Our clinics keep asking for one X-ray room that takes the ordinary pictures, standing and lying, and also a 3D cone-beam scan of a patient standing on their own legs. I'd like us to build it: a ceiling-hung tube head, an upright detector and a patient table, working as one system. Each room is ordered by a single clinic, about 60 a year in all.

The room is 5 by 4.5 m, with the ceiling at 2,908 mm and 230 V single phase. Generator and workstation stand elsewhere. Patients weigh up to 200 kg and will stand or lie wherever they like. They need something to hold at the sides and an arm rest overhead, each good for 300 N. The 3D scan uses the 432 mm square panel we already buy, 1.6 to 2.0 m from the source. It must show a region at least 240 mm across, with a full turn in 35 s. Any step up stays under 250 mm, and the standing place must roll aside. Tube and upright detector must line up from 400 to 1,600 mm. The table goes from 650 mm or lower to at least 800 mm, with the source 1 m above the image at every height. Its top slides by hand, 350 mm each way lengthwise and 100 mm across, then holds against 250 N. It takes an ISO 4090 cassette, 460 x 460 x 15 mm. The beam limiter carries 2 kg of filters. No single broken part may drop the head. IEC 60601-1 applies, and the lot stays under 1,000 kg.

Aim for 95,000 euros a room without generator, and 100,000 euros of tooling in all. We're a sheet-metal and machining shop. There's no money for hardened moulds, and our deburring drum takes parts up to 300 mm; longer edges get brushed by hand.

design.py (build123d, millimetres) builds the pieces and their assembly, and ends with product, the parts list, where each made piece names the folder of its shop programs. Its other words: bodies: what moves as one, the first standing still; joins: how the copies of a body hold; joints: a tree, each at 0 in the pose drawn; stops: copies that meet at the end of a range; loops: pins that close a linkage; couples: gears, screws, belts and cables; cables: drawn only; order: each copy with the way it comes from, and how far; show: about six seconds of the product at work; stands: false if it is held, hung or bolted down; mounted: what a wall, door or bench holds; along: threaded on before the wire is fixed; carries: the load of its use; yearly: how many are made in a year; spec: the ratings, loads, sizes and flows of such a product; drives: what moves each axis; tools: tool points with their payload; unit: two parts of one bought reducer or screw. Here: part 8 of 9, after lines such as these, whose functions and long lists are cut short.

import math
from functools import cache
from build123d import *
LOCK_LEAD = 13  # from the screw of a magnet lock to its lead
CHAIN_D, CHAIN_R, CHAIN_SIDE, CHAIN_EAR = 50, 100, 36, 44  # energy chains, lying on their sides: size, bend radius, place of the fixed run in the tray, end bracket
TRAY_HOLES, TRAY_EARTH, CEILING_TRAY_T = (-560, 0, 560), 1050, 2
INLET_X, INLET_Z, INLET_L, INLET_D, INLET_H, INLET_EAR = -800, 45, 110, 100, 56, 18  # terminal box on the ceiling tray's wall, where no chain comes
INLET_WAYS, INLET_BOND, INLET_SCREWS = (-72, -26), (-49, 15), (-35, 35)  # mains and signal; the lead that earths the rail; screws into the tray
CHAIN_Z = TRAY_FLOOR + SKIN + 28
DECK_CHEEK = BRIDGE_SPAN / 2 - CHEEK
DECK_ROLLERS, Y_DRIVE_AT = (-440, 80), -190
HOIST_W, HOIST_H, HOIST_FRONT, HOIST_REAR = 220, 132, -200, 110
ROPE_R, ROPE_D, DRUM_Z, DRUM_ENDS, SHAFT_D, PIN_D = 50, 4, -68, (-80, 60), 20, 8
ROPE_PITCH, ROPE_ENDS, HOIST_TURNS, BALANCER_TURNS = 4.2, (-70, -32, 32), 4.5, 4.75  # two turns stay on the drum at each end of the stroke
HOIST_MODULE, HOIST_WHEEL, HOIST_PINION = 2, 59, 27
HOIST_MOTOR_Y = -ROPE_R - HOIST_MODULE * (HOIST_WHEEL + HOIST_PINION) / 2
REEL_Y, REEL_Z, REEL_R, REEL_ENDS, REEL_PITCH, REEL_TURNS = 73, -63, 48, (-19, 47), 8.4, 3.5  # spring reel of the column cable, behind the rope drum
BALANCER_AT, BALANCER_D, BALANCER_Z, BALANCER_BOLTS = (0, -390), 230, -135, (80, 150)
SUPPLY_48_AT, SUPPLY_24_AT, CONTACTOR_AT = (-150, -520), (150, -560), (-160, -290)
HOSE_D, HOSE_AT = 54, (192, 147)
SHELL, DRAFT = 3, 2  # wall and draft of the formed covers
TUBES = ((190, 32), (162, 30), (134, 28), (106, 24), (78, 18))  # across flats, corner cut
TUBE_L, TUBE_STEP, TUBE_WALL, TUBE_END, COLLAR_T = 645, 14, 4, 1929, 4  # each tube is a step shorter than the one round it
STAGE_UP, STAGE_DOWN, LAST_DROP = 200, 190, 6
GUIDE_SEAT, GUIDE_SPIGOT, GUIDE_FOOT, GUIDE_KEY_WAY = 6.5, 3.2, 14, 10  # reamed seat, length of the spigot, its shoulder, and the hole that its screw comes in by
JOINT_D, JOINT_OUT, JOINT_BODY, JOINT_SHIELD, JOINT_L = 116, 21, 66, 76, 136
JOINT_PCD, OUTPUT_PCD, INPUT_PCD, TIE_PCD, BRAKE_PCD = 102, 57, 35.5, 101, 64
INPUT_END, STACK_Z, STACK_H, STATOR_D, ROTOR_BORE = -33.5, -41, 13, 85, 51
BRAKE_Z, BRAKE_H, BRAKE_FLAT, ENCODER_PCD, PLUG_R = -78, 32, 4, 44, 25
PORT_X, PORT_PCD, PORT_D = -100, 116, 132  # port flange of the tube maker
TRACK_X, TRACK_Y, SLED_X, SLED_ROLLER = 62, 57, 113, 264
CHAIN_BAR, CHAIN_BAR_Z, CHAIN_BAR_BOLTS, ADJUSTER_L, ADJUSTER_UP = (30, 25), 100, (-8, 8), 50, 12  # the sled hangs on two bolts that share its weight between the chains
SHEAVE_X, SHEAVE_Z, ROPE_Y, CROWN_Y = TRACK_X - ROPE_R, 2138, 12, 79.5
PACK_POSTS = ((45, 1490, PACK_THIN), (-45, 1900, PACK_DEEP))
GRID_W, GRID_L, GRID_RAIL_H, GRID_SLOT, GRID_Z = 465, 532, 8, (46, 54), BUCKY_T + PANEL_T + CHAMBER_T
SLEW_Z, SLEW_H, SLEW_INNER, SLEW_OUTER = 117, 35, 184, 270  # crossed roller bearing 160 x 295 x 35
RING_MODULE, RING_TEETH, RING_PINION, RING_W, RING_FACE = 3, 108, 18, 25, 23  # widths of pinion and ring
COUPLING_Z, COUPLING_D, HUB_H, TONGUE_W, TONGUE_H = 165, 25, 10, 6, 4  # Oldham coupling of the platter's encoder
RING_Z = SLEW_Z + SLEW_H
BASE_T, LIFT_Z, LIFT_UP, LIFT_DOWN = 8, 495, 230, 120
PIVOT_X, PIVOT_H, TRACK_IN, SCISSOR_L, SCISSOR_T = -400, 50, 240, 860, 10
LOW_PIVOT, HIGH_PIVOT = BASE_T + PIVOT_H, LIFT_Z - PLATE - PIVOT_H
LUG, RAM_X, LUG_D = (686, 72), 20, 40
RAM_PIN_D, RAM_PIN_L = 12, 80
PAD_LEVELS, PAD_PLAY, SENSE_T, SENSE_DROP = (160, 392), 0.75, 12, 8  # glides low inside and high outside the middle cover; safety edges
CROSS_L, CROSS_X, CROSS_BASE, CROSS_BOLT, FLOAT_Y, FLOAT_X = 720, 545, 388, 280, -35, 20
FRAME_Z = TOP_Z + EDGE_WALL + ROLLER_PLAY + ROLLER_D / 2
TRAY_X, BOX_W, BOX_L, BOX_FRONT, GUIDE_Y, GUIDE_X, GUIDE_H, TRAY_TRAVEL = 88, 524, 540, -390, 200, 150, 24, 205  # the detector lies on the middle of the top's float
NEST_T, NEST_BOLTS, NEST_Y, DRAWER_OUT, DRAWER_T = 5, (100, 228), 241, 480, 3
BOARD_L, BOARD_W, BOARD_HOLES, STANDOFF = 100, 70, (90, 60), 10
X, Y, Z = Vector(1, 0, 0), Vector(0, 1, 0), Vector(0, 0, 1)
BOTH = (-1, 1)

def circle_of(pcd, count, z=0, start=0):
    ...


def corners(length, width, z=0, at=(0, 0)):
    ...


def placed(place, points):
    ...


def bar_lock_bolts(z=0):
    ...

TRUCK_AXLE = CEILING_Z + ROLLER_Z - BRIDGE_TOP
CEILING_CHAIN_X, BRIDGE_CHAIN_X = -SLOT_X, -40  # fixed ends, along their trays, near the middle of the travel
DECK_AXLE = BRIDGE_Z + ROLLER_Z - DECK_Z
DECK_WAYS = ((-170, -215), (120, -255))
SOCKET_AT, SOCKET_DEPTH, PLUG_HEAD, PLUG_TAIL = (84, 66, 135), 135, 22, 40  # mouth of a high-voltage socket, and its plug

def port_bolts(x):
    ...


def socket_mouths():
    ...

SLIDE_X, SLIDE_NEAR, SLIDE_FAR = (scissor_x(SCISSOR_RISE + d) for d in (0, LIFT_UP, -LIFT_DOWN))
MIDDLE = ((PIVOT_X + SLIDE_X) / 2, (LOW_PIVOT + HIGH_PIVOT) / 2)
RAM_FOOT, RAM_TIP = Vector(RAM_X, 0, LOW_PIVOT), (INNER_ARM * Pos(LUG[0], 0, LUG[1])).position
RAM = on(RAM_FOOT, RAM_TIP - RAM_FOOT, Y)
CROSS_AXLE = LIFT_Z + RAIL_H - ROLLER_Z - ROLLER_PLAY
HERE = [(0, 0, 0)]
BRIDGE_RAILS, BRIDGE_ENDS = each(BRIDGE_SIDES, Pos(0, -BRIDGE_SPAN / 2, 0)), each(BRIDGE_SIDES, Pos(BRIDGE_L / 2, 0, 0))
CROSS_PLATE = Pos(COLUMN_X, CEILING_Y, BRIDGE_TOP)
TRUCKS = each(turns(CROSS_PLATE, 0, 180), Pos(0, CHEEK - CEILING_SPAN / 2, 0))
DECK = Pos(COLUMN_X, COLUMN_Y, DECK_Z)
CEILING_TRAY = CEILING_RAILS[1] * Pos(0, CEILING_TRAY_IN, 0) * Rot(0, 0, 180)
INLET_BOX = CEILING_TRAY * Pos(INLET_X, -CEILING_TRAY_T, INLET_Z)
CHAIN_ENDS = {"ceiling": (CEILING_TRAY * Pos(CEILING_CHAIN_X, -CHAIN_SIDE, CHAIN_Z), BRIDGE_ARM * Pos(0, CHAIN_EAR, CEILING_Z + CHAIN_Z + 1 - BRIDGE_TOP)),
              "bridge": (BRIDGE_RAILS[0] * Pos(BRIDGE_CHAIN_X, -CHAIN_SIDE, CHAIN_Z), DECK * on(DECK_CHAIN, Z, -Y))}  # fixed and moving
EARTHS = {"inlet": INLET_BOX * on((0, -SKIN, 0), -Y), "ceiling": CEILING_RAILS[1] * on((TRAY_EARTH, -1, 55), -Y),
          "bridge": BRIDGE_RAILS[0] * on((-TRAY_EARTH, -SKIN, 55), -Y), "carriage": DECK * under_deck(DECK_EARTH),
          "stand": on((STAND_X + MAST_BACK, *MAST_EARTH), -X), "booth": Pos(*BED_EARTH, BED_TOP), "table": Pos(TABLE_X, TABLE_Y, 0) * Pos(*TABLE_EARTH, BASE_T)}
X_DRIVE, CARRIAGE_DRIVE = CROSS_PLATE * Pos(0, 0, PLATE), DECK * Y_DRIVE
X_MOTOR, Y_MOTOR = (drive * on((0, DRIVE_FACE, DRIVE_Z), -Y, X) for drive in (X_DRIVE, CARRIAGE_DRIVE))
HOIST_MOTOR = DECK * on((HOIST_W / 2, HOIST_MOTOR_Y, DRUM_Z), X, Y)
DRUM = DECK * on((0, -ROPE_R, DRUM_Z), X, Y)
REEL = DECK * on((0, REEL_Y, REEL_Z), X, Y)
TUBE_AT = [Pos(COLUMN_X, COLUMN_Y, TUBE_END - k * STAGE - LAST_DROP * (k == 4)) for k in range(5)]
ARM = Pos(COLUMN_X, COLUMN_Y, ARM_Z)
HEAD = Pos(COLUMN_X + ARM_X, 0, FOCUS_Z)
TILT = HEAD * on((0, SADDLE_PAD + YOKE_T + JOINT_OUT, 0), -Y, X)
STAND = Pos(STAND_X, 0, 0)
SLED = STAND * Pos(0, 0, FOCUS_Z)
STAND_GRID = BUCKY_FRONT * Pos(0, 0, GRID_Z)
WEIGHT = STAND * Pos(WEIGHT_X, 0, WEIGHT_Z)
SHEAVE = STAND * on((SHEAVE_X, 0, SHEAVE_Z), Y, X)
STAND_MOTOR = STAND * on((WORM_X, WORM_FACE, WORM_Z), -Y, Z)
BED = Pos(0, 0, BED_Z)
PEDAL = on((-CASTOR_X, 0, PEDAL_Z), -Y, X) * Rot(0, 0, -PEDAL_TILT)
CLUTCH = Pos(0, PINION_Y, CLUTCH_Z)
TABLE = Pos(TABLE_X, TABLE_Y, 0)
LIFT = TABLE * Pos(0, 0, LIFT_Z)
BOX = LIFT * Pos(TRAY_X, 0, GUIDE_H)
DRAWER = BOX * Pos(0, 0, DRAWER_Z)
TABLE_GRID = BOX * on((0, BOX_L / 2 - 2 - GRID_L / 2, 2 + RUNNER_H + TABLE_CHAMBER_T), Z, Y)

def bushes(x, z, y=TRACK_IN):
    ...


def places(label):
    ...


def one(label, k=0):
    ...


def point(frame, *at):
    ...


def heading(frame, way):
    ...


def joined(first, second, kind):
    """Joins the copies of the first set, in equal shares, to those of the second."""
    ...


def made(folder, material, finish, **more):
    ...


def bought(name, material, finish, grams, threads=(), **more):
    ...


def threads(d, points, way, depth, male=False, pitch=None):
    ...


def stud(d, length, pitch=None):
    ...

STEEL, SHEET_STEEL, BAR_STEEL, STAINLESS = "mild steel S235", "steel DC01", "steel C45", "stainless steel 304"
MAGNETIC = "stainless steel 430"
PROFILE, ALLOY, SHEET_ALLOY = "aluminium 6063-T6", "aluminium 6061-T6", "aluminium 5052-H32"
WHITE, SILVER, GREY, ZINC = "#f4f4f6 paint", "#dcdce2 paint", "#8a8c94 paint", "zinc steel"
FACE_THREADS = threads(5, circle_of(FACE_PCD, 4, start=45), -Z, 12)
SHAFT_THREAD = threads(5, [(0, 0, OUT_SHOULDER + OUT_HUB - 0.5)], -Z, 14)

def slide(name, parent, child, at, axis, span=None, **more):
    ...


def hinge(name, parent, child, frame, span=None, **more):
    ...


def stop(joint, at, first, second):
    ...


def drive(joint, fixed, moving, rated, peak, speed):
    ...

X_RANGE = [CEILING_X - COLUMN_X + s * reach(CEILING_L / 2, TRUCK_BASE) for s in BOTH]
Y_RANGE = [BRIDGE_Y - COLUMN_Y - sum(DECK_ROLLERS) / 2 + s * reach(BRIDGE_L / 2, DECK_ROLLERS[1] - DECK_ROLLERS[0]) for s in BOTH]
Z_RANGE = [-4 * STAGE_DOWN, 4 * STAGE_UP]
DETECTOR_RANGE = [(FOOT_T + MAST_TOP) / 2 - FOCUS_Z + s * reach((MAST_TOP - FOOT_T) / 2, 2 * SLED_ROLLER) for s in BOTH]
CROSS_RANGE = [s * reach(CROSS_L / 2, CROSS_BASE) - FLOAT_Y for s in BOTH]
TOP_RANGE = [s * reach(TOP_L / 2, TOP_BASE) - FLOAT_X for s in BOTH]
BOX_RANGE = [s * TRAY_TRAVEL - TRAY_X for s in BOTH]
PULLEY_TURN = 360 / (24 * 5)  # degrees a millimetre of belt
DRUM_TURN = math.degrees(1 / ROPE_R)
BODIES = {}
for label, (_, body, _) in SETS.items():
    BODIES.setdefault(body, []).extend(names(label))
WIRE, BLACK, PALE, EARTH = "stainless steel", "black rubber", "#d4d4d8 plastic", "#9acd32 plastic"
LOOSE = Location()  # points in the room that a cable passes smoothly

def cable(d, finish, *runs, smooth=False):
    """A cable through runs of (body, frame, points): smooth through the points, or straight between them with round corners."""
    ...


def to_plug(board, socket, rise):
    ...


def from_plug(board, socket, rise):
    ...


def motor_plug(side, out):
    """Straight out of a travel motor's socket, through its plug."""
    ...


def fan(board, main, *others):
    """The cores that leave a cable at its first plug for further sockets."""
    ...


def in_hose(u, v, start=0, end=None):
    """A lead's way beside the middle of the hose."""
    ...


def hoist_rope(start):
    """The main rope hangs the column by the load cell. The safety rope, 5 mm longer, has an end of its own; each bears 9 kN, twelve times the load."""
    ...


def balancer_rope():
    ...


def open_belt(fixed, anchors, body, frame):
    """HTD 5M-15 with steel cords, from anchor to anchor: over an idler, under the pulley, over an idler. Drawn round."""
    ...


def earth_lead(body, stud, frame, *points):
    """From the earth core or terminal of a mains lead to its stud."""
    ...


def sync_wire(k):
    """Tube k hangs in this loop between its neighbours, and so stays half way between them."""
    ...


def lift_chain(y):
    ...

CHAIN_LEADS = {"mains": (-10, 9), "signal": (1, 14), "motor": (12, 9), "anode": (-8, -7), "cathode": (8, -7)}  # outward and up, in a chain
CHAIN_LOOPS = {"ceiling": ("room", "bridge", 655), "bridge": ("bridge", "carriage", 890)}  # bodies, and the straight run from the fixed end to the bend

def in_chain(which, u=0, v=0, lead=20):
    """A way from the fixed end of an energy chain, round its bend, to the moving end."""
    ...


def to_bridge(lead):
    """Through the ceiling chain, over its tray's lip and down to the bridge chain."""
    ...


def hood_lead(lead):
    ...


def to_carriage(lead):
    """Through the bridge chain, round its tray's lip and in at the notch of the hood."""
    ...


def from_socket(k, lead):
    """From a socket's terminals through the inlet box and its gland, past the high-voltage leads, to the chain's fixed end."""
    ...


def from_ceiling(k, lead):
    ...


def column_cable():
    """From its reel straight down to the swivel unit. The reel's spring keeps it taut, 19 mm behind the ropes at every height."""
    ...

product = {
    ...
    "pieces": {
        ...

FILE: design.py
        "Drum rope end": bought("swaged threaded nipple M8 x 16 for 4 mm rope", "stainless steel", "stainless steel", 6, stud(8, 16)),
        "Drum shaft": made("drum_shaft", BAR_STEEL, "bright steel"),
        "Dowel 8x40": {"bought": "ISO2338 8x40"},
        "Set screw M4x5": {"bought": "ISO4026 M4x5"},
        "Hoist gearmotor": bought("servo gearmotor 48 V 400 W, planetary 50:1, with drive, brake and absolute encoder", "aluminium", "dark grey paint", 2900, FACE_THREADS),
        "Hoist gearmotor shaft": bought("servo gearmotor 48 V 400 W, planetary 50:1, with drive, brake and absolute encoder", "steel", "bright steel", 85, SHAFT_THREAD),
        "Button screw M5x16": {"bought": "ISO7380 M5x16"},
        "Hoist pinion": made("hoist_pinion", BAR_STEEL, "blackened steel"),
        "Hoist wheel": made("hoist_wheel", BAR_STEEL, "blackened steel"),
        "Button screw M6x12": {"bought": "ISO7380 M6x12"},
        "Balancer": bought("spiral spring balancer 230 mm, 550 N over 1600 mm, with safety catch", "steel", "dark grey paint", 13000, threads(8, corners(*BALANCER_BOLTS), -Z, 12)),
        "Balancer drum": bought("spiral spring balancer 230 mm, 550 N over 1600 mm, with safety catch", "aluminium", "aluminium", 1800),
        "Drive supply": bought("enclosed medical power supply 230 V to 48 V 10 A and 24 V 5 A, fused in both poles, with fan and an enable input for the 48 V", "aluminium", "aluminium", 1100),
        "Button screw M4x6": {"bought": "ISO7380 M4x6"},
        "Logic supply": bought("enclosed medical power supply 230 V to 24 V 150 W, fused in both poles", "aluminium", "aluminium", 480),
        "Contactor": bought("safety contactor, 2 channels, coil 24 V, 60 V 25 A", "PA6", "light grey plastic", 320),
        "Button screw M4x10": {"bought": "ISO7380 M4x10"},
        "Button screw M4x8": {"bought": "ISO7380 M4x8"},
        "Standoff": bought("hexagon standoff M3 x 10, male and female", "brass", "brass", 2, stud(3, 5) + threads(3, [(0, 0, STANDOFF)], -Z, 6)),
        "Node board": made("node_board", "FR4", "green plastic"),
        "Button screw M3x6": {"bought": "ISO7380 M3x6"},
        "Driver board": made("driver_board", "FR4", "green plastic"),
        "Hood post": made("hood_post", ALLOY, "aluminium"),
        "Carriage chain arm": made("carriage_chain_arm", STEEL, ZINC),
        "Hood": made("hood", "ABS", WHITE),
        "Column trim": made("column_trim", "PA12", SILVER),
        "Hose gland": bought("split conduit gland M63 for corrugated hose NW48, for leads with their plugs on", "PA6", "#c8c8cc plastic", 90, stud(63, 12, 1.5)),
        "Gland nut": bought("lock nut M63 x 1.5", "PA6", "grey plastic", 15, threads(63, HERE, Z, 6, pitch=1.5)),
        "Status light": bought("LED light bar 24 V 2 W, blue, 210 x 18", "PC", "#4f86e8 plastic", 12),
        "Column tube 2": made("column_tube_2", PROFILE, WHITE),
        "Guide roller": bought("needle track roller 16 x 6.5 on an eccentric spigot 6.5, throw 0.5, tapped M4", "bearing steel", "bright steel", 10, threads(4, [(0, 0, -GUIDE_SPIGOT)], Z, GUIDE_SPIGOT + 3.5)),
        "Sunk screw M4x8": {"bought": "ISO10642 M4x8"},
        "Wire pulley": bought("ball-bearing wire pulley 20 x 6.5, M6 stud", "steel", "bright steel", 14, stud(6, 6)),
        "Column collar 1": made("column_collar_1", SHEET_ALLOY, GREY),
        "Button screw M6x16": {"bought": "ISO7380 M6x16"},
        "Column tube 3": made("column_tube_3", PROFILE, WHITE),
        "Wire anchor": bought("wire anchor post 8 x 7, M6 stud", "steel", ZINC, 3.5, stud(6, 6)),
        "Column collar 2": made("column_collar_2", SHEET_ALLOY, GREY),
        "Column tube 4": made("column_tube_4", PROFILE, WHITE),
        "Column collar 3": made("column_collar_3", SHEET_ALLOY, GREY),
        "Column tube 5": made("column_tube_5", PROFILE, WHITE),
        "Column collar 4": made("column_collar_4", SHEET_ALLOY, GREY),
        "Joint cup": made("joint_cup", ALLOY, WHITE),
        "Joint socket": bought("keyed push-pull socket 15 mm, size 2B, 16 contacts, 60 V 6 A", "brass", "nickel", 22),
        "Load cell": bought("tension load cell 10 kN, M12, with rope eye", "stainless steel", "stainless steel", 260, stud(12, 8)),
        "Rope end": bought("swaged rope end M8 for 4 mm rope", "stainless steel", "stainless steel", 20, stud(8, 14)),
        "Thin nut M8": {"bought": "ISO4035 M8"},
        "Joint housing": made("joint_housing", ALLOY, WHITE),
        "Stator": bought("frameless servo motor kit, stator 85 x 13, 48 V, 1.4 N m at 3 A, with Hall sensors", "laminated silicon steel", "copper", 336),
        "Reducer housing": bought("strain wave reducer, hollow unit 25, 100 to 1, 67 N m, bore 29", "alloy steel", "grey steel", 1428),
        "Reducer output": bought("strain wave reducer, hollow unit 25, 100 to 1, 67 N m, bore 29", "bearing steel", "bright steel", 420, threads(4, circle_of(OUTPUT_PCD, 12, JOINT_OUT), -Z, 9)),
        "Reducer input": bought("strain wave reducer, hollow unit 25, 100 to 1, 67 N m, bore 29", "alloy steel", "bright steel", 200, threads(3, circle_of(INPUT_PCD, 6, INPUT_END), Z, 4.8)),
        "Rotor shaft": made("rotor_shaft", BAR_STEEL, "bright steel"),
        "Cap screw M3x25": {"bought": "ISO4762 M3x25"},
        "Rotor": bought("frameless servo motor kit, stator 85 x 13, 48 V, 1.4 N m at 3 A, with Hall sensors", "steel ring with neodymium magnets", "nickel", 120),
        "Cap screw M4x20": {"bought": "ISO4762 M4x20"},
        "Rotor bearing": {"bought": "BEARING 6002"},
        "Rotor bearing ring": {"bought": "BEARING 6002"},
        "End shield": made("end_shield", ALLOY, "aluminium"),
        "Brake": bought("power-off holding brake 76 mm, 24 V 11 W, 2 N m, with D-bore hub and encoder seat", "steel", "blackened steel", 620, threads(3, circle_of(ENCODER_PCD, 2, BRAKE_Z - BRAKE_H), Z, 7)),
        "Brake disc": bought("power-off holding brake 76 mm, 24 V 11 W, 2 N m, with D-bore hub and encoder seat", "steel", "grey steel", 80),
        "Cap screw M4x40": {"bought": "ISO4762 M4x40"},
        "Encoder magnet": bought("diametric magnet 8 x 2.5 for an encoder", "neodymium", "nickel", 1),
        "Encoder": bought("absolute multiturn magnetic encoder kit 30 mm, 3.3 V, SPI, 17 bit", "PA6", "black plastic", 15),
        "Button screw M3x8": {"bought": "ISO7380 M3x8"},
        "Cap screw M6x90": {"bought": "ISO4762 M6x90"},
        "Arm": made("arm", "aluminium A356", WHITE),
        "Cap screw M4x25": {"bought": "ISO4762 M4x25"},
        "Cap screw M6x100": {"bought": "ISO4762 M6x100"},
        "Arm shelf": made("arm_shelf", SHEET_STEEL, ZINC),
        "Hose post": made("hose_post", STAINLESS, "stainless steel"),
        "Arm front cover": made("arm_front_cover", "ABS", WHITE),
        "Arm rear cover": made("arm_rear_cover", "ABS", WHITE),
        "Hose saddle": made("hose_saddle", "PA12", SILVER),
        "Washer M8": {"bought": "ISO7089 M8"},
        "Cap screw M8x25": {"bought": "ISO4762 M8x25"},
        "Rear yoke": made("rear_yoke", SHEET_ALLOY, "aluminium"),
        "Trunnion half": made("trunnion_half", ALLOY, "aluminium"),
        "Sunk screw M6x25": {"bought": "ISO10642 M6x25"},
        "X-ray tube": bought("rotating-anode X-ray tube assembly 150 kV, 0.6 and 1.2 mm, in oil-filled lead-lined housing with thermal switch", "aluminium", "light grey paint", 24000, threads(6, port_bolts(PORT_X), X, 14) + threads(42, socket_mouths(), -X, 12, pitch=1.5)),
        "Front yoke": made("front_yoke", SHEET_ALLOY, "aluminium"),
        "Nut M6": {"bought": "ISO4032 M6"},
        "Gland plate": made("gland_plate", SHEET_STEEL, ZINC),
        "High-voltage plug": bought("right-angle X-ray plug 75 kV, 3 pins, with ring nut, moulded on its lead", "PA6", "light grey plastic", 380, stud(42, 10, 1.5)),
        "Collimator flange": made("collimator_flange", BAR_STEEL, "blackened steel"),
        "Cap screw M3x6": {"bought": "ISO4762 M3x6"},
        "Head port cover": made("head_port_cover", "ABS", WHITE),
        "Head vent cover": made("head_vent_cover", "ABS", WHITE),
        "Stop button": bought("short-body mushroom emergency stop M22, head 40, 2 NC, 24 V 3 A", "PA6", "light grey plastic", 42, stud(22, 16, 1.5)),
        "Stop head": bought("short-body mushroom emergency stop M22, head 40, 2 NC, 24 V 3 A", "PA6", "#d01818 plastic", 14),
        "Stop nut": bought("fixing ring M22 x 1.5", "PA6", "grey plastic", 4, threads(22, HERE, Z, 6, pitch=1.5)),
        "Button screw M4x16": {"bought": "ISO7380 M4x16"},
        "Swivel ring": made("swivel_ring", "phosphor bronze", "bronze"),
        "Circlip 100": bought("shaft circlip DIN 471 100 x 3, groove 96.5 x 3.15", "spring steel", "blackened steel", 51),
        "Collimator": bought("automatic collimator 150 kV, 24 V, with lead shutters, field lamp and two knobs", "steel", WHITE, 8500),
        "Collimator knob": bought("automatic collimator 150 kV, 24 V, with lead shutters, field lamp and two knobs", "ABS", "#6a6c74 plastic", 15),
        "Drag screw": bought("spring-loaded thrust screw M6 x 20 with brass pad, 60 N as set, self-locking thread", "steel", "blackened steel", 3, stud(6, 16)),
        "Console neck": made("console_neck", PROFILE, WHITE),
        "Console plate": made("console_plate", SHEET_ALLOY, WHITE),
        "Loop handle": made("loop_handle", "aluminium 6061-T4", WHITE),
        "Touch patch": bought("capacitive release patch 24 V", "PC", "#7fd884 plastic", 3),
        "Console shell": made("console_shell", "PA12", WHITE),
        "Tapping screw 4.2x16": {"bought": "TAPPING 4.2x16"},
        "Cap screw M6x130": {"bought": "ISO4762 M6x130"},
        "Screen": bought("touch panel computer 9.7 inch, 24 V 12 W, CAN", "glass", "#101012 plastic", 800),
        "Screen glass": bought("touch panel computer 9.7 inch, 24 V 12 W, CAN", "glass", "#e4ecf2 plastic", 70),
        "Bridge end": made("bridge_end", SHEET_ALLOY, SILVER),
        "Buffer": bought("rubber buffer 30 x 20, M6 stud", "rubber NR", "black rubber", 25, stud(6, 4)),
        "Button screw M8x35": {"bought": "ISO7380 M8x35"},
        "Nut M8": {"bought": "ISO4032 M8"},
        "Belt anchor": bought("belt end clamp for HTD 5M-15, M8 tension thread", "aluminium", "aluminium", 50, threads(8, HERE, Z, 16)),
        "Front box": made("front_box", SHEET_STEEL, WHITE),
        "Rear box": made("rear_box", SHEET_STEEL, WHITE),
        "End tie": made("end_tie", STEEL, WHITE),
        "Button screw M8x30": {"bought": "ISO7380 M8x30"},
        "Stand column": made("stand_column", PROFILE, WHITE),
        "Stand foot": made("stand_foot", STEEL, SILVER),
        "Sunk screw M8x60": {"bought": "ISO10642 M8x60"},
        "Large grommet": bought("push-in cable grommet for a hole of 50", "rubber EPDM", "black rubber", 7),
        "Socket plate": made("socket_plate", STAINLESS, "stainless steel"),
        "Socket cover": made("socket_cover", SHEET_STEEL, WHITE),
        "Data socket": bought("keyed duplex fibre panel socket M20, 10 Gbit/s", "brass", "nickel", 40, stud(20, 16, 1.5)),
        "Sled": made("sled", STEEL, SILVER),
        "Chain bar": made("chain_bar", STEEL, ZINC),
        "Chain adjuster": bought("adjusting anchor bolt M8 x 50 for chain 06B-1, 9 kN", "steel", ZINC, 38, stud(8, ADJUSTER_L)),
        "Roller shim": bought("pack of shim rings 12 x 18, DIN 988, in steps of 0.1; 1 as drawn", "steel", "bright steel", 1.1),
        "Counterweight": made("counterweight", STEEL, GREY),
        "Weight shoe": made("weight_shoe", "acetal (POM)", "white plastic"),
        "Shoe washer": bought("large washer ISO 7093 for M8, 24 x 2", "steel", ZINC, 6),
        "Button screw M8x25": {"bought": "ISO7380 M8x25"},
        "Chain anchor": bought("anchor bolt M8 for chain 06B-1", "steel", ZINC, 25, stud(8, 14)),
        "Strip post": bought("spacer sleeve 8 x 5.3 x 43.4", "steel", ZINC, 10),
        "Strip cleat": made("strip_cleat", STEEL, ZINC),
        "Sunk screw M5x60": {"bought": "ISO10642 M5x60"},
        "Stand strip": made("stand_strip", PROFILE, SILVER),
        "Crown": made("crown", STEEL, ZINC),
        "Lift sprocket": bought("double sprocket for two chains 06B-1, 33 teeth, bore 20, pinned", "steel", "blackened steel", 2100),
        "Large sprocket": bought("sprocket 06B-1, 21 teeth, bore 20, pinned", "steel", "blackened steel", 400),
        "Drive chain": bought("roller chain 06B-1, 50 pitches, 9 kN", "steel", "grey steel", 195),
        "Sheave shaft": made("sheave_shaft", BAR_STEEL, "bright steel"),
        "Dowel 8x50": {"bought": "ISO2338 8x50"},
        "Worm bracket": made("worm_bracket", STEEL, ZINC),
        "Worm gearmotor": bought("servo gearmotor 48 V 200 W, worm 50:1, with drive, brake and absolute encoder", "aluminium", "dark grey paint", 2900, FACE_THREADS),
        "Worm gearmotor shaft": bought("servo gearmotor 48 V 200 W, worm 50:1, with drive, brake and absolute encoder", "steel", "bright steel", 85, SHAFT_THREAD),
        "Small sprocket": bought("sprocket 06B-1, 13 teeth, bore 14 with keyway", "steel", "blackened steel", 120),
        "Stand cap": made("stand_cap", "ABS", WHITE),
        "Short spacing bolt": bought("hexagon spacing bolt M6 to M5, 67 long", "brass", "nickel", 45, stud(6, 8) + threads(5, [(0, 0, PACK_POSTS[0][2] - SHELL)], -Z, 12)),
        "Long spacing bolt": bought("hexagon spacing bolt M6 to M5, 132 long", "brass", "nickel", 90, stud(6, 8) + threads(5, [(0, 0, PACK_POSTS[1][2] - SHELL)], -Z, 12)),
        "Stand pack": made("stand_pack", "ABS", WHITE),
        "Key": bought("panel push button 16 mm, 24 V 1 A", "stainless steel", "#9a9ca4 paint", 12, stud(16, 14, 1)),
        "Key nut": bought("panel nut M16 x 1", "brass", "nickel", 3, threads(16, HERE, Z, 3, pitch=1)),
        "Bucky plate": made("bucky_plate", SHEET_ALLOY, WHITE),
        "Bow handle": made("bow_handle", "aluminium 6061-T4", SILVER),
        "Grip socket": made("grip_socket", ALLOY, SILVER),
        "Sunk screw M6x16": {"bought": "ISO10642 M6x16"},
        "Overhead grip": made("overhead_grip", "structural steel S355", WHITE),
        "Cap screw M6x40": {"bought": "ISO4762 M6x40"},
        "Tube plug": bought("ribbed tube plug for 25 x 3", "LDPE", "white plastic", 4),
        "Sunk screw M6x12": {"bought": "ISO10642 M6x12"},
        "Dynamic panel": bought("dynamic flat panel detector 17 x 17 inch, 3072 x 3072 pixels, 24 V 40 W", "aluminium", "dark grey paint", 14000),
        "Ion chamber": bought("three-field ion chamber for exposure control, with preamplifier for 24 V", "aluminium", "light grey plastic", 1400),
        "Grid rail": made("grid_rail", PROFILE, "aluminium"),
        "Grid": bought("anti-scatter grid 10:1, 432 x 432, in a slide-in frame", "aluminium", "dark grey plastic", 1800),
        "Cap screw M5x55": {"bought": "ISO4762 M5x55"},
        "Bucky cover": made("bucky_cover", "ABS", WHITE),
        "Bucky post": made("bucky_post", ALLOY, "aluminium"),
        "Bucky face": made("bucky_face", "phenolic laminate", "#141418 plastic"),
        "Chin rest": made("chin_rest", "PA12", GREY),
        "Grid pull": made("grid_pull", "PA12", GREY),
        "Long floor anchor": bought("wedge anchor M10 x 130 with nut and washer, above the floor line", "steel", ZINC, 45),
        "Booth bed": made("booth_bed", STEEL, GREY),
        "Castor": bought("central-locking twin castor 75 mm, 300 kg, M20 stem", "steel", "#2c2c30 plastic", 1300, threads(20, HERE, Z, 20, True, 1.5)),
        "Castor cam": bought("central-locking twin castor 75 mm, 300 kg, M20 stem", "steel", "bright steel", 6),
        "Slew spacer": made("slew_spacer", STEEL, "blackened steel"),
        "Dowel 8x16": {"bought": "ISO2338 8x16"},
        "Slewing inner ring": bought("bolted crossed roller bearing 160 x 295 x 35, static 173 kN, sealed", "bearing steel", "bright steel", 5000),
        "Slewing outer ring": bought("bolted crossed roller bearing 160 x 295 x 35, static 173 kN, sealed", "bearing steel", "bright steel", 6800, threads(8, circle_of(SLEW_OUTER, 6, SLEW_H), -Z, 22)),
        "Cap screw M10x35": {"bought": "ISO4762 M10x35"},
        "Platter encoder": bought("absolute shaft encoder 58 mm, 24 V, 18 bit, CAN", "aluminium", "aluminium", 280, threads(4, circle_of(42, 3), Z, 9)),
        "Platter encoder shaft": bought("absolute shaft encoder 58 mm, 24 V, 18 bit, CAN", "stainless steel", "bright steel", 19),
        "Coupling hub": bought("hub of an Oldham coupling 25 mm, bore 10, for a set screw", "aluminium", "aluminium", 12, threads(4, [(0, COUPLING_D / 2, HUB_H / 2)], -Y, 7.5)),
        "Coupling disc": bought("backlash-free disc of an Oldham coupling 25 mm, offset to 2 mm", "acetal (POM)", "black plastic", 6),
        "Gear ring": made("gear_ring", BAR_STEEL, "blackened steel"),
        "Clutch hub": made("clutch_hub", BAR_STEEL, "bright steel"),
        "Clutch sleeve": made("clutch_sleeve", "phosphor bronze", "bronze"),
        "Ring pinion": made("ring_pinion", BAR_STEEL, "blackened steel"),
        "Clutch spring": bought("disc spring DIN 2093 B 50, 50 x 25.4 x 2, 3.4 free, 2.7 fitted, 3.5 kN", "spring steel", "blackened steel", 23),
        "Pressure plate": made("pressure_plate", STEEL, ZINC),
        "Cap screw M5x60": {"bought": "ISO4762 M5x60"},
        "Fuse holder": bought("panel fuse holder 5 x 20, M12 x 1, with fuse T4A 250 V", "PA6", "black plastic", 5, stud(12, 10, 1)),
        "Fuse nut": bought("panel nut M12 x 1", "brass", "nickel", 2, threads(12, HERE, Z, 3, pitch=1)),
        "Tread prop": made("tread_prop", ALLOY, "aluminium"),
        "Tread post": made("tread_post", ALLOY, "aluminium"),
        "Tread plate": made("tread_plate", STEEL, ZINC),
        "Long grommet": bought("push-in cable grommet for a hole of 12 in plate of 6", "rubber EPDM", "black rubber", 0.6),
        "Rim seal": bought("endless lip seal profile 6 x 6 for a 510 mm rim", "rubber NBR", "black rubber", 50),
        "Plinth skirt": made("plinth_skirt", "ABS", WHITE),
        "Thick washer M8": bought("spacer washer 8.4 x 20 x 3", "steel", ZINC, 6),
        "Light ring": bought("LED light ring 24 V 8 W, 550 x 514 x 3", "silicone", "#48c8f4 plastic", 110),
        "Brake rod": made("brake_rod", STEEL, ZINC),
        "Pedal": made("pedal", "PA12", GREY),
        "Platter": made("platter", SHEET_ALLOY, "aluminium"),
        "Dowel 10x24": {"bought": "ISO2338 10x24"},
        "Sunk screw M8x70": {"bought": "ISO10642 M8x70"},
        "Mat": made("mat", "rubber NR", "#7c80a0 rubber"),
        "Rest angle": made("rest_angle", PROFILE, "aluminium"),
        "Back rest": bought("radiolucent carbon-fibre foam sandwich panel 30 mm, cut to size, 0.9 mm Al", "carbon fibre", "#14141c plastic", 4200),
        "Button screw M5x35": {"bought": "ISO7380 M5x35"},
        "Top disc": made("top_disc", SHEET_ALLOY, "#55586a paint"),
        "Top pivot": made("top_pivot", BAR_STEEL, "bright steel"),
        "Booth wall": made("booth_wall", PROFILE, WHITE),
        "Cap screw M8x130": {"bought": "ISO4762 M8x130"},
        "Lamp strip": bought("LED strip 24 V 18 W, blue-violet, 1920 long", "silicone", "#8c84f8 plastic", 110),
        "Wall liner": made("wall_liner", "acrylic", "#a9a6f6 plastic"),
        "Liner tape": bought("self-adhesive EPDM foam glazing tape 3 x 6, 360 long", "foam", "black rubber", 1),
        "Hand rail": made("hand_rail", STAINLESS, "stainless steel"),
        "Rail foot": made("rail_foot", STAINLESS, "stainless steel"),
        "Rail elbow": made("rail_elbow", "PA12", GREY),
        "Cap screw M5x16": {"bought": "ISO4762 M5x16"},
        "Head beam": made("head_beam", STEEL, SILVER),
        "Drum post": made("drum_post", ALLOY, "aluminium"),
        "Pivot plate": made("pivot_plate", STEEL, ZINC),
        "Small grommet": bought("push-in cable grommet for a hole of 12", "rubber EPDM", "black rubber", 0.4),
        "Head wing": made("head_wing", SHEET_STEEL, SILVER),
        "Tapping screw 4.2x13": {"bought": "TAPPING 4.2x13"},
        "Head drum": made("head_drum", "ABS", WHITE),
        "Eye": bought("panel camera and intercom module 16 mm, 24 V", "PC", "#303038 plastic", 10, stud(16, 14, 1)),
        "Table base": made("table_base", STEEL, SILVER),
        "Cable clamp": bought("screw-down cable clamp for 8 mm", "PA6", "black plastic", 4),
        "Button screw M5x20": {"bought": "ISO7380 M5x20"},
        "Ram clevis": made("ram_clevis", STEEL, ZINC),
        "Middle shaft": made("middle_shaft", STEEL, GREY),
        "Inner arm": made("inner_arm", "structural steel S355", GREY),
        "Torque tube": made("torque_tube", STEEL, GREY),
        "Scissor shaft": made("scissor_shaft", STEEL, GREY),
        "Bush": bought("flanged bronze bush 20 x 24 x 10", "sintered bronze", "bronze", 15),
        "Outer arm": made("outer_arm", "structural steel S355", GREY),
        "Shaft spacer": bought("spacer ring 20.2 x 30 x 12", "steel", ZINC, 36),
        "Slide block": made("slide_block", "phosphor bronze", "bronze"),
        "Front track": made("front_track", STEEL, GREY),
        "Rear track": made("rear_track", STEEL, GREY),
        "Lift actuator": bought("electric linear actuator 48 V 300 W, 10000 N, 14 mm/s, stroke 200, self-locking, with end switches, current sensing and absolute position sensor", "aluminium", "dark grey paint", 4200),
        "Lift actuator rod": bought("electric linear actuator 48 V 300 W, 10000 N, 14 mm/s, stroke 200, self-locking, with end switches, current sensing and absolute position sensor", "steel", "bright steel", 1300),
        "Lug shaft": made("lug_shaft", BAR_STEEL, ZINC),
        "Ram pin": bought("shoulder screw 12 x 80, M10, ISO 7379, 12.9", "alloy steel 12.9", "blackened steel", 94, threads(10, [(0, 0, -RAM_PIN_L)], -Z, 16, True)),
        "Washer M10": {"bought": "ISO7089 M10"},
        "Lock nut M10": {"bought": "ISO7040 M10"},
        "Lug washer": made("lug_washer", STEEL, ZINC),
        "Lift deck": made("lift_deck", STEEL, GREY),
        "Sealing grommet": bought("membrane grommet IP67 for a hole of 12 in plate of 6, lead 5", "rubber EPDM", "black rubber", 1),
        "Junction box": bought("junction box with 16 spring terminals, 60 V 6 A", "PA6", "light grey plastic", 70),
        "Cross rail": made("cross_rail", PROFILE, "aluminium"),
        "Cross strip": made("cross_strip", MAGNETIC, "stainless steel"),
        "Hanger": made("hanger", SHEET_STEEL, ZINC),
        "Low sleeve": made("low_sleeve", SHEET_STEEL, WHITE),
        "Tapping screw 4.2x9.5": {"bought": "TAPPING 4.2x9.5"},
        "Foot switch bar": bought("foot switch bar with six pedals, 24 V 2 A", "aluminium", GREY, 2200),
        "Middle sleeve": made("middle_sleeve", SHEET_STEEL, WHITE),
        "Sleeve pad": made("sleeve_pad", "phenolic laminate", "brown plastic"),
        "Middle safety edge": bought("safety edge 12 x 20, 24 V, 1.7 m with a corner, trips at 60 N", "rubber EPDM", "grey rubber", 300),
        "Upper sleeve": made("upper_sleeve", SHEET_STEEL, WHITE),
        "Upper safety edge": bought("safety edge 12 x 20, 24 V, 1.8 m with a corner, trips at 60 N", "rubber EPDM", "grey rubber", 320),
        "Corner strip": made("corner_strip", SHEET_STEEL, WHITE),
        "Corner cap": made("corner_cap", SHEET_STEEL, WHITE),
        "Guide rail": bought("profile rail size 15, 770 long, with two carriages, 11 kN", "bearing steel", "ground steel", 1100),
        "Guide block": bought("profile rail size 15, 770 long, with two carriages, 11 kN", "bearing steel", "ground steel", 180, threads(4, corners(26, 26, GUIDE_H), -Z, 6)),
        "Cap screw M4x16": {"bought": "ISO4762 M4x16"},
        "Detector box": made("detector_box", SHEET_STEEL, SILVER),
        "Drawer runner": made("drawer_runner", PROFILE, "aluminium"),
        "Short magnet lock": bought("permanent-magnet lock 38 x 24, released by 24 V 4 W, with sprung pole, pull 370 N", "steel", ZINC, 170, threads(6, HERE, Z, 13)),
        "Cap screw M6x10": {"bought": "ISO4762 M6x10"},
        "Catch magnet": bought("pot magnet 16 x 18, M4, pull 25 N", "steel", ZINC, 25, threads(4, HERE, Z, 8)),
        "Thin nut M6": {"bought": "ISO4035 M6"},
        "Wire sensor": bought("absolute draw-wire sensor 500 mm, 24 V, CAN", "aluminium", "dark grey paint", 200),
        "Table chamber": bought("slim three-field ion chamber for exposure control, 6 thick, with preamplifier for 24 V", "aluminium", "light grey plastic", 900),
        "Table grid rail": made("table_grid_rail", PROFILE, "aluminium"),
        "Sunk screw M5x20": {"bought": "ISO10642 M5x20"},
        "Drawer": made("drawer", SHEET_ALLOY, WHITE),
        "Drawer front": made("drawer_front", SHEET_ALLOY, WHITE),
        "Drawer handle": made("drawer_handle", "PA12", GREY),
        "Cassette panel": bought("static flat panel detector 17 x 17 inch, cassette size, wireless", "aluminium", "#2a2e34 plastic", 3600),
        "Cassette nest": made("cassette_nest", STEEL, ZINC),
        "Cap screw M5x8": {"bought": "ISO4762 M5x8"},
        "Frame bar": made("frame_bar", STEEL, GREY),
        "Cross slide": made("cross_slide", "structural steel S355", "dark grey paint"),
        "Bar lock": bought("multi-pole permanent-magnet lock 120 x 36 x 45, released by 24 V 12 W, with sprung pole, pull 1000 N on 2 mm strip", "steel", ZINC, 1250, threads(6, bar_lock_bolts(), Z, 13)),
        "Cross end": made("cross_end", STEEL, ZINC),
        "Left block": made("left_block", SHEET_STEEL, WHITE),
        "Right block": made("right_block", SHEET_STEEL, WHITE),
        "Stop bezel": made("stop_bezel", "ABS", WHITE),
        "Table board": bought("radiolucent carbon-fibre foam sandwich X-ray table top 1998 x 715 x 16, 0.7 mm Al, 250 kg", "carbon fibre", "#f0f0f4 plastic", 7500),
        "Edge rail": made("edge_rail", PROFILE, SILVER),
        "Edge strip": made("edge_strip", MAGNETIC, "stainless steel"),
        "Edge cap": made("edge_cap", STEEL, SILVER),
    },
    "bodies": BODIES,
    "joins": [
        *joined("ceiling strips", "ceiling rails", "glue"),
        *joined("inlet grommet", "inlet box", "press"),
        *joined("bridge strips", "bridge rails", "glue"),
        *joined("deck grommets", "carriage frame", "press"),
        *joined("guide bars 1", "tube 1", "glue"),
        *joined("drum pin", "drum", "press"),
        *joined("wheel pin", "hoist wheel", "press"),
        *joined("column trim", "hood", "glue"),
        *joined("status light", "tube 1", "glue"),
        *joined("guide bars 2", "tube 2", "glue"),
        *joined("guide bars 3", "tube 3", "glue"),
        *joined("guide bars 4", "tube 4", "glue"),
        *joined("swivel socket", "swivel cup", "press"),
        *joined("swivel stator", "swivel housing", "glue"),
        *joined("swivel magnets", "swivel shaft", "glue"),
        *joined("swivel bearing ring", "swivel shaft", "press"),
        *joined("swivel bearing", "swivel shield", "press"),
        *joined("swivel brake disc", "swivel shaft", "glue"),
        *joined("swivel encoder magnet", "swivel shaft", "glue"),
        *joined("tilt stator", "tilt housing", "glue"),
        *joined("tilt magnets", "tilt shaft", "glue"),
        *joined("tilt bearing ring", "tilt shaft", "press"),
        *joined("tilt bearing", "tilt shield", "press"),
        *joined("tilt brake disc", "tilt shaft", "glue"),
        *joined("tilt encoder magnet", "tilt shaft", "glue"),
        *joined("tilt socket", "tilt cup", "press"),
        *joined("yoke grommet", "front yoke", "press"),
        *joined("console grommet", "console plate", "press"),
        *joined("swivel circlip", "collimator flange", "snap"),
        *joined("touch patches", "loop handle", "glue"),
        *joined("screen", "console shell", "glue"),
        *joined("screen picture", "screen", "glue"),
        *joined("stand grommet", "stand column", "press"),
        *joined("duct grommet", "stand column", "press"),
        *joined("sheave pin", "lift sprocket", "press"),
        *joined("pulley pin", "large sprocket", "press"),
        *joined("bucky grommet", "bucky plate", "press"),
        *joined("grip plug", "overhead grip", "press"),
        *joined("bucky posts", "bucky cover", "glue"),
        *joined("bucky face", "bucky cover", "glue"),
        *joined("chin rests", "bucky cover", "glue"),
        *joined("grid pull", "stand grid", "glue"),
        *joined("bed grommets", "booth bed", "press"),
        *joined("ring pinion", "clutch sleeve", "press"),
        *joined("tread grommets", "tread plate", "press"),
        *joined("low light ring", "tread plate", "glue"),
        *joined("platter pin", "platter", "press"),
        *joined("slew dowels", "booth bed", "press"),
        *joined("rim seal", "tread plate", "glue"),
        *joined("mat", "platter", "glue"),
        *joined("lamp strips", "walls", "glue"),
        *joined("liner tapes", "wall liners", "glue"),
        *joined("rail foot 1", "hand rail 1", "glue"),
        *joined("rail elbow 1", "hand rail 1", "glue"),
        *joined("rail foot 2", "hand rail 2", "glue"),
        *joined("rail elbow 2", "hand rail 2", "glue"),
        *joined("rail foot 3", "hand rail 3", "glue"),
        *joined("rail elbow 3", "hand rail 3", "glue"),
        *joined("rail foot 4", "hand rail 4", "glue"),
        *joined("rail elbow 4", "hand rail 4", "glue"),
        *joined("beam grommet", "head beam", "press"),
        *joined("high light ring", "head beam", "glue"),
        *joined("inner shafts", "front inner arm", "weld"),
        *joined("middle shaft", "front inner arm", "weld"),
        *joined("torque tube", "front inner arm", "weld"),
        *joined("inner shafts", "rear inner arm", "weld"),
        *joined("middle shaft", "rear inner arm", "weld"),
        *joined("torque tube", "rear inner arm", "weld"),
        *joined("outer shafts", "front outer arm", "weld"),
        *joined("outer shafts", "rear outer arm", "weld"),
        *joined("lift grommets", "lift deck", "press"),
        *joined("cross strips", "cross rails", "glue"),
        *joined("front pads", "middle front sleeve", "glue"),
        *joined("middle front edge", "middle front sleeve", "glue"),
        *joined("upper front edge", "upper front sleeve", "glue"),
        *joined("rear pads", "middle rear sleeve", "glue"),
        *joined("middle rear edge", "middle rear sleeve", "glue"),
        *joined("upper rear edge", "upper rear sleeve", "glue"),
        *[join for side in ("front", "rear") for trim in ("strips", "caps") for join in joined(f"{side} corner {trim}", f"upper {side} sleeve", "glue")],
        *joined("stop bezel", "right block", "glue"),
        *joined("box grommet", "detector box", "press"),
        [one("pedal grommet"), one("low sleeve"), "press"],
        *joined("cassette", "drawer", "rests"),
        *joined("edge rails", "table top", "glue"),
        *joined("edge strips", "edge rails", "glue"),
    ],
    "joints": [
        slide("bridge", "room", "bridge", point(CROSS_PLATE, 0, 0, TRUCK_AXLE), X, X_RANGE, after={"carriage": 1185, "column": 400}),
        hinge("bridge pulley", "bridge", "bridge pulley", X_MOTOR),
        slide("carriage", "bridge", "carriage", point(DECK, 0, Y_DRIVE_AT, DECK_AXLE), Y, Y_RANGE),
        hinge("carriage pulley", "carriage", "carriage pulley", Y_MOTOR),
        slide("column", "carriage", "tube 5", point(TUBE_AT[4], 0, 0, TUBE_L), Z, Z_RANGE),
        *[slide(f"stage {k}", f"tube {k}" if k > 1 else "carriage", f"tube {k + 1}", point(TUBE_AT[k], 0, 0, TUBE_L), Z, [-STAGE_DOWN, STAGE_UP]) for k in (1, 2, 3)],
        hinge("drum", "carriage", "drum", DRUM),
        hinge("hoist pinion", "carriage", "hoist pinion", HOIST_MOTOR),
        hinge("balancer", "carriage", "balancer drum", places("balancer drum")[0]),
        hinge("cable reel", "carriage", "reel drum", REEL),
        hinge("swivel", "tube 5", "arm", ARM, [-180, 180]),
        hinge("swivel rotor", "tube 5", "swivel rotor", ARM),
        hinge("tilt", "arm", "head", TILT, [-45, 225]),
        hinge("tilt rotor", "arm", "tilt rotor", TILT),
        hinge("collimator", "head", "collimator", places("collimator flange")[0], [-90, 90], holds_by=[one("collimator screws"), one("collimator flange")]),
        slide("detector", "room", "detector", point(SLED, TRACK_X, 0, 0), Z, DETECTOR_RANGE),
        slide("stand grid", "detector", "stand grid", point(STAND_GRID, 0, 0, 0), -Y, [0, GRID_L], comes_out=True),
        slide("counterweight", "room", "counterweight", point(WEIGHT, 0, 0, 0), Z, [-DETECTOR_RANGE[1], -DETECTOR_RANGE[0]]),
        hinge("sheave", "room", "sheave", SHEAVE),
        hinge("stand pulley", "room", "stand pulley", STAND_MOTOR),
        hinge("turntable", "room", "platter", Pos(0, 0, RING_Z), [-190, 190]),
        hinge("clutch", "room", "clutch", CLUTCH),
        hinge("pedal", "room", "pedal", PEDAL, [-5, 40], holds_by=[one("castor cams"), one("castors")]),  # locks the two rear castors
        slide("table lift", "room", "lift", point(LIFT, 0, 0, 0), Z, [-LIFT_DOWN, LIFT_UP]),

        hinge("inner arms", "room", "inner arms", bushes(PIVOT_X, LOW_PIVOT, 0)[1]),
        hinge("outer arms", "lift", "outer arms", bushes(PIVOT_X, HIGH_PIVOT, 0)[1]),
        *[slide(f"{level} blocks", body, f"{level} blocks", point(TABLE, SLIDE_X, 0, z), X, [SLIDE_NEAR - SLIDE_X - 4, SLIDE_FAR - SLIDE_X + 4]) for level, body, z in (("low", "room", LOW_PIVOT), ("high", "lift", HIGH_PIVOT))],
        hinge("ram case", "room", "ram case", bushes(RAM_X, LOW_PIVOT, 0)[1]),
        slide("ram", "ram case", "ram rod", point(TABLE * RAM, 0, 0, 200), heading(RAM, Z), [-60, 140]),
        slide("middle cover", "room", "middle cover", point(TABLE, 0, 0, PAD_LEVELS[0]), Z, [-LIFT_DOWN / 2, LIFT_UP / 2]),
        slide("cross float", "lift", "frame", point(TABLE, 0, FLOAT_Y, CROSS_AXLE), Y, CROSS_RANGE, holds_by=[one("cross locks"), one("cross strips")]),
        slide("long float", "frame", "top", point(TABLE, 0, FLOAT_Y, FRAME_Z), X, TOP_RANGE, holds_by=[one("top locks"), one("edge strips")]),
        slide("table detector", "lift", "box", point(BOX, 0, 0, -10), X, BOX_RANGE, holds_by=[one("box lock"), one("lift deck")]),
        slide("drawer", "box", "drawer", point(DRAWER, 0, 0, 0), -Y, [0, DRAWER_OUT], holds_by=[one("catch magnet"), one("nest")]),
        slide("table grid", "box", "table grid", point(TABLE_GRID, 0, 0, 0), -Y, [0, GRID_L], comes_out=True, after={"drawer": DRAWER_OUT}),
    ],
    "stops": [
        stop("bridge", X_RANGE[0], one("bridge rollers", 0), one("ceiling buffers", 3)), stop("bridge", X_RANGE[1], one("bridge rollers", 1), one("ceiling buffers", 0)),
        stop("carriage", Y_RANGE[0], one("carriage rollers", 0), one("bridge buffers", 0)), stop("carriage", Y_RANGE[1], one("carriage rollers", 1), one("bridge buffers", 3)),
        stop("column", Z_RANGE[0], one("guide rollers 5"), one("collar 4")), stop("column", Z_RANGE[1], one("swivel ties"), one("collar 4")),
        stop("collimator", -90, one("collimator screws", 0), one("collimator stop")), stop("collimator", 90, one("collimator screws", 1), one("collimator stop")),
        stop("detector", DETECTOR_RANGE[0], one("front sled rollers", 0), one("low buffers")), stop("detector", DETECTOR_RANGE[1], one("front sled rollers", 1), one("high buffers")),
        stop("cross float", CROSS_RANGE[0], one("cross rollers", 0), one("cross buffers", 1)), stop("cross float", CROSS_RANGE[1], one("cross rollers", 1), one("cross buffers", 0)),
        stop("long float", TOP_RANGE[0], one("top rollers", 1), one("top buffers", 1)), stop("long float", TOP_RANGE[1], one("top rollers", 0), one("top buffers", 0)),
        stop("table detector", BOX_RANGE[0], one("rear left block"), one("guide buffers", 0)), stop("table detector", BOX_RANGE[1], one("rear right block"), one("guide buffers", 1)),
        stop("drawer", 0, one("nest"), one("catch magnet")), stop("drawer", DRAWER_OUT, one("nest stop screws"), one("drawer stops")),
    ],
    "loops": [
        {"between": ["outer arms", "inner arms"], "at": point(TABLE, MIDDLE[0], 0, MIDDLE[1]), "axis": list(Y)},
        {"between": ["low blocks", "outer arms"], "at": point(TABLE, SLIDE_X, 0, LOW_PIVOT), "axis": list(Y)},
        {"between": ["high blocks", "inner arms"], "at": point(TABLE, SLIDE_X, 0, HIGH_PIVOT), "axis": list(Y)},
        {"between": ["ram rod", "inner arms"], "at": point(TABLE, *RAM_TIP), "axis": list(Y)},
        {"between": ["middle cover", "inner arms"], "type": "slot", "along": list(X), "at": point(TABLE, MIDDLE[0], 0, MIDDLE[1]), "axis": list(Y)},
    ],
    "couples": [
        {"follows": "bridge pulley", "drive": "bridge", "ratio": -PULLEY_TURN, "cable": True},  # an open toothed belt
        {"follows": "carriage pulley", "drive": "carriage", "ratio": PULLEY_TURN, "cable": True},  # an open toothed belt
        {"follows": "drum", "drive": "column", "ratio": DRUM_TURN, "cable": True},
        {"follows": "hoist pinion", "drive": "drum", "ratio": -HOIST_WHEEL / HOIST_PINION, "between": [one("hoist pinion"), one("hoist wheel")]},
        {"follows": "balancer", "drive": "drum", "ratio": 2 * ROPE_R / BALANCER_D, "cable": True},
        {"follows": "cable reel", "drive": "column", "ratio": -math.degrees(1 / REEL_R), "cable": True},
        {"follows": "stage 3", "drive": "column", "ratio": 1 / 4, "cable": True},
        *[{"follows": f"stage {k}", "drive": f"stage {k + 1}", "ratio": 1, "cable": True} for k in (2, 1)],
        *[{"follows": f"{unit} rotor", "drive": unit, "ratio": -100, "between": [one(f"{unit} input"), one(f"{unit} output")], "unit": True} for unit in ("swivel", "tilt")],
        {"follows": "sheave", "drive": "detector", "ratio": -DRUM_TURN, "cable": True},
        {"follows": "counterweight", "drive": "detector", "ratio": -1, "cable": True},
        {"follows": "stand pulley", "drive": "sheave", "between": [one("small sprocket"), one("large sprocket")], "belt": one("drive chain")},
        {"follows": "clutch", "drive": "turntable", "ratio": -RING_TEETH / RING_PINION, "between": [one("ring pinion"), one("gear ring")]},
    ],
    "drives": [
        drive("bridge", "bridge motor", "bridge motor shaft", 300, 600, 180),  # the gearmotor gives 750 N; the belt's twelve teeth in mesh bear 650
        drive("carriage", "carriage motor", "carriage motor shaft", 300, 600, 180),
        drive("column", "hoist motor", "hoist motor shaft", 1600, 2400, 140),  # the balancer carries 550 of the 780 N
        drive("swivel", "swivel stator", "swivel magnets", 67, 157, 15),
        drive("tilt", "tilt stator", "tilt magnets", 67, 157, 15),
        drive("detector", "stand motor", "stand motor shaft", 590, 900, 150),  # chains throughout, so the brake holds the sled and the encoder reads it; downward it presses with its own weight at most
        drive("turntable", "turntable motor", "turntable motor shaft", 80, 100, 12),  # the clutch slips at the peak
        drive("table lift", "ram case", "ram rod", 4000, 4050, 20),  # at the lowest height; its brake is the self-locking screw
    ],
    # Supply rails
    #   230 V 16 A, from a breaker and residual-current trip in the generator cabinet, with earth, in a mains lead of its own: to ceiling, stand, booth and table.
    #     Each supply has its own fuses; the booth's are in its skirt. Both trays and rails, the deck, the stand column, the booth bed and the table base have an earth stud each.
    #   48 V 10 A, from the drive supply of each of the four; the carriage's passes its contactor, the others are enabled by the run pair of the stop loop.
    #     The currents below are the motors' ratings; balanced and on rollers, the carriage's five draw 7 A together.
    #   24 V 5 A, from the same supplies in stand, booth and table, and 6 A from the logic supply in the carriage: boards, locks, lamps, console, collimator.
    #   2 x 75 kV, from the generator: two leads in the energy chains and the hose, to the tube's sockets. The anode's stator, the thermal switch and the housing's earth have a third lead.
    # Signals
    #   CAN, the 24 V stop loop and its run pair go in a second lead, by sockets of their own, to the board of each of the four.
    #   The stand's signal lead also has the pairs for frame trigger and ion chamber, to the generator, which pulses the tube at the angles of the platter's encoder.
    #   Images leave the dynamic panel by a duplex fibre, 10 Gbit/s (a scan needs 1.8), through the hanging loop and the duct to the stand's fibre socket.
    # Consumer: driver or input, and cable
    #   bridge motor, brake, encoder (5 A, peak 10): its own drive; lead from the contactor, with cores from the carriage board for bus and bridge lock, back through the bridge tray
    #   carriage and hoist motors, brakes, encoders (5 and 9 A): their own drives; leads from the contactor and bus leads from the carriage board, on and under the deck
    #   bridge and carriage locks, status light, load cell: carriage board; lock leads, light lead, column cable on its reel
    #   swivel motor (3 A), brake, encoder: driver board under the deck; column cable and the unit's three leads
    #   tilt motor (3 A), brake, encoder: driver board in the arm, fed from the hose; tilt lead and the unit's three leads
    #   head stop, touch patches, console, collimator: head board in the arm; through the branch of the hose
    #   stand motor, brake, encoder: its own drive; motor lead. Stand stop, keys, and supply and trigger of panel and chamber: stand board; their leads and the hanging loop
    #   turntable motor, brake, encoder: its own drive; motor lead. Platter encoder, lamps, rings and eyes: booth board; their leads
    #   table actuator, its end switches and position sensor: its own drive; actuator lead. Pedals, stop, safety edges, wire sensor, locks and chamber: table board; pedal lead and lift loop
    #   The three stops lie in one two-channel loop of a safety relay in the generator cabinet; the boards pass it on in plain copper, clear of their controllers.
    #   The relay blocks the exposure and opens the run pair, which feeds the contactor's coil and the other supplies' enable inputs: all drives lose their 48 V, and the brakes close.
    "cables": [
        # Ropes, chains and belts
        *[hoist_rope(x) for x in ROPE_ENDS[1:]], *[sync_wire(k) for k in (1, 2, 3)], *[lift_chain(s * ROPE_Y + k * 5) for s in BOTH for k in BOTH],
        balancer_rope(), open_belt("room", places("bridge belt anchors"), "bridge", X_DRIVE), open_belt("bridge", places("carriage belt anchors"), "carriage", CARRIAGE_DRIVE),
        # Earth
        earth_lead("room", "inlet", INLET_BOX, (16 - INLET_L / 2, INLET_WAYS[0], -7), (0, INLET_WAYS[0], -12), (0, -40, -12)),
        cable(3, EARTH, ("room", EARTHS["inlet"], (0, 0, 5.5), (0, 0, 15)), ("room", INLET_BOX, (0, -20, INLET_BOND[1]), (0, *INLET_BOND), (-INLET_L - 60, *INLET_BOND)),
              ("room", CEILING_TRAY, (-TRAY_EARTH, INLET_BOND[0], 89), (-TRAY_EARTH, 130, 89), (-TRAY_EARTH, 130, 55)), ("room", EARTHS["ceiling"], (0, 0, 5.5))),
        earth_lead("bridge", "bridge", BRIDGE_RAILS[0], (BRIDGE_CHAIN_X - 55, -46, CHAIN_Z + 12), (-200, -45, 55), (-TRAY_EARTH, -45, 55)), earth_lead("carriage", "carriage", DECK, (-176, -401, -9), (-176, -386, -9)),
        earth_lead("room", "stand", STAND, (-104, 9, 1789), (-104, 9, 1805), (-125, 10, 1825)), earth_lead("room", "booth", BED, (-298, 119, 17), (-298, 135, 17)), earth_lead("room", "table", TABLE, (-256, -19, 14), (-256, -35, 14)),
        # Corrugated hose, from the hood over the saddle to the head; its loops have length for the whole stroke and, with 1.1 m beyond the saddle, for the whole tilt
        cable(HOSE_D, PALE, *in_hose(0, 0)),
        # Ceiling, bridge and carriage
        *[cable(CHAIN_D, PALE, *in_chain(which, lead=10)) for which in CHAIN_LOOPS],
        cable(10, PALE, from_socket(0, "mains"), *to_bridge("mains"), *to_carriage("mains"), ("carriage", DECK, (-215, hood_lead("mains"), -90), (-215, -250, -105), (-150, -350, -105), (-150, -350, -9), (-150, -401, -9))),
        cable(7, PALE, from_socket(1, "signal"), *to_bridge("signal"), *to_carriage("signal"), ("carriage", DECK, (-232, hood_lead("signal"), -90), (-232, -240, -100), (120, -240, -100)), to_plug("carriage", "bus in", 100)),
        *[cable(14, PALE, from_ceiling(k, lead), *to_bridge(lead), *to_carriage(lead),
                ("carriage", DECK, (-196 - 20 * k, hood_lead(lead), -90), (-196 - 20 * k, HOSE_AT[1] - 8 * s, -150), (HOSE_AT[0] - 8, HOSE_AT[1] - 8 * s, -150)), *in_hose(-8, 8 * s),
          ("head", LOOSE, *placed(HEAD, [(98, 32, s * 14), (95, 58, s * 42), (95, SOCKET_AT[1], s * 78), (SOCKET_AT[0] + PLUG_HEAD / 2, SOCKET_AT[1], s * (SOCKET_AT[2] - PLUG_TAIL))]))) for k, s, lead in ((1, 1, "anode"), (2, -1, "cathode"))],
        cable(7, PALE, ("carriage", DECK, (-160, -401, -9), (-160, -380, -9), (-160, -380, -185), (-160, HOSE_AT[1], -185), (HOSE_AT[0] - 19, HOSE_AT[1], -185)), *in_hose(-19, 0), ("head", HEAD, (69, 41, 0))),
        cable(8, PALE, ("bridge", X_MOTOR, *motor_plug(-1, 130), (130, 0, -250), (-304, 0, -250)), ("bridge", CHAIN_ENDS["bridge"][0], (-130, *CHAIN_LEADS["motor"])), *to_carriage("motor"),
              ("carriage", DECK, (-245, hood_lead("motor"), -90), (-245, -235, -40), (-176, -235, -40), (-176, -261, -40))),
        cable(4, BLACK, ("bridge", X_MOTOR, *motor_plug(1, 225)), ("bridge", TRUCKS[0], (225, 120, TRUCK_AXLE), (LOCK_LEAD, 60, TRUCK_AXLE), (LOCK_LEAD, 0, TRUCK_AXLE))),
        cable(6, BLACK, ("carriage", DECK, (-130, -401, -9), (-130, -370, -9), (-130, -370, -70), (-130, -545, -70), (150, -545, -70), (150, -435, -70), (150, -435, -9), (150, -468, -9))),
        cable(6, BLACK, ("carriage", DECK, (-170, -401, -9), (-170, -375, -9), (-170, -345, -25), (-170, -319, -25))),
        cable(4, BLACK, ("carriage", DECK, (170, -468, -9), (170, -440, -9), (195, -410, -60)), to_plug("carriage", "supply", 60)),
        cable(3, BLACK, from_plug("carriage", "enable", 112), ("carriage", DECK, (90, -252, -112), (-130, -252, -112), (*CONTACTOR_AT, -90), (*CONTACTOR_AT, -62))),
        cable(4, BLACK, from_plug("carriage", "out 1", 126), ("carriage", DECK, (170, -256, -126), (-176, -256, -126), (-176, -256, -44))),
        cable(4, BLACK, from_plug("carriage", "bus out", 88), ("carriage", DECK, (140, -212, -88), (-150, -212, -88), (-150, HOIST_MOTOR_Y - 13, -88), (-150, HOIST_MOTOR_Y + 13, DRUM_Z), (-100, HOIST_MOTOR_Y + 13, DRUM_Z))),
        *fan("carriage", "bus in", "loop"), *fan("carriage", "out 1", "bus out"),
        cable(8, BLACK, ("carriage", DECK, (-150, -261, -25), (-150, -205, -25), (-150, HOIST_MOTOR_Y - 13, DRUM_Z), (-100, HOIST_MOTOR_Y - 13, DRUM_Z))),
        cable(6, BLACK, ("carriage", DECK, (-170, -261, -25), (*DECK_WAYS[0], -25), (*DECK_WAYS[0], 50), (-170, -330, 50)), ("carriage", Y_MOTOR, *motor_plug(-1, 140)[::-1])),
        cable(4, BLACK, from_plug("carriage", "bus out", 54), ("carriage", DECK, (DECK_WAYS[1][0] + 5, DECK_WAYS[1][1], -54), (DECK_WAYS[1][0] + 5, DECK_WAYS[1][1], 35), (140, -310, 37)), ("carriage", Y_MOTOR, *motor_plug(1, 120)[::-1])),
        cable(4, BLACK, from_plug("carriage", "out 2", 48), ("carriage", DECK, (*DECK_WAYS[1], -48), (*DECK_WAYS[1], 30), (-120, -275, 30), (-120, Y_DRIVE_AT + LOCK_LEAD, DECK_AXLE), (-DECK_CHEEK, Y_DRIVE_AT + LOCK_LEAD, DECK_AXLE))),
        cable(3, BLACK, from_plug("carriage", "out 3", 170), ("carriage", DECK, (60, -200, -HOIST_H - 20), (0, -130, -HOIST_H - 20), (0, -102, -HOIST_H - 40)), ("carriage", TUBE_AT[0], (0, -TUBES[0][0] / 2 - 1.6, 540), (0, -TUBES[0][0] / 2 - 1.6, 410))),
        cable(4, BLACK, ("carriage", DECK, (-160, -306, -55), (-160, -330, -55), (-185, -345, -85), (-185, -560, -85)), to_plug("swivel", "supply", 85)),
        cable(3, BLACK, from_plug("carriage", "bus out", 80), ("carriage", DECK, (85, -330, -80), (85, -530, -60), (-32, -530, -60)), to_plug("swivel", "bus", 60)),
        # Column
        cable(8, BLACK, from_plug("swivel", "motor", 112), ("carriage", DECK, (-88, -540, -112), (-88, -20, -112), (-88, REEL_Y, REEL_Z), (REEL_ENDS[0] - 31, REEL_Y, REEL_Z))), column_cable(),
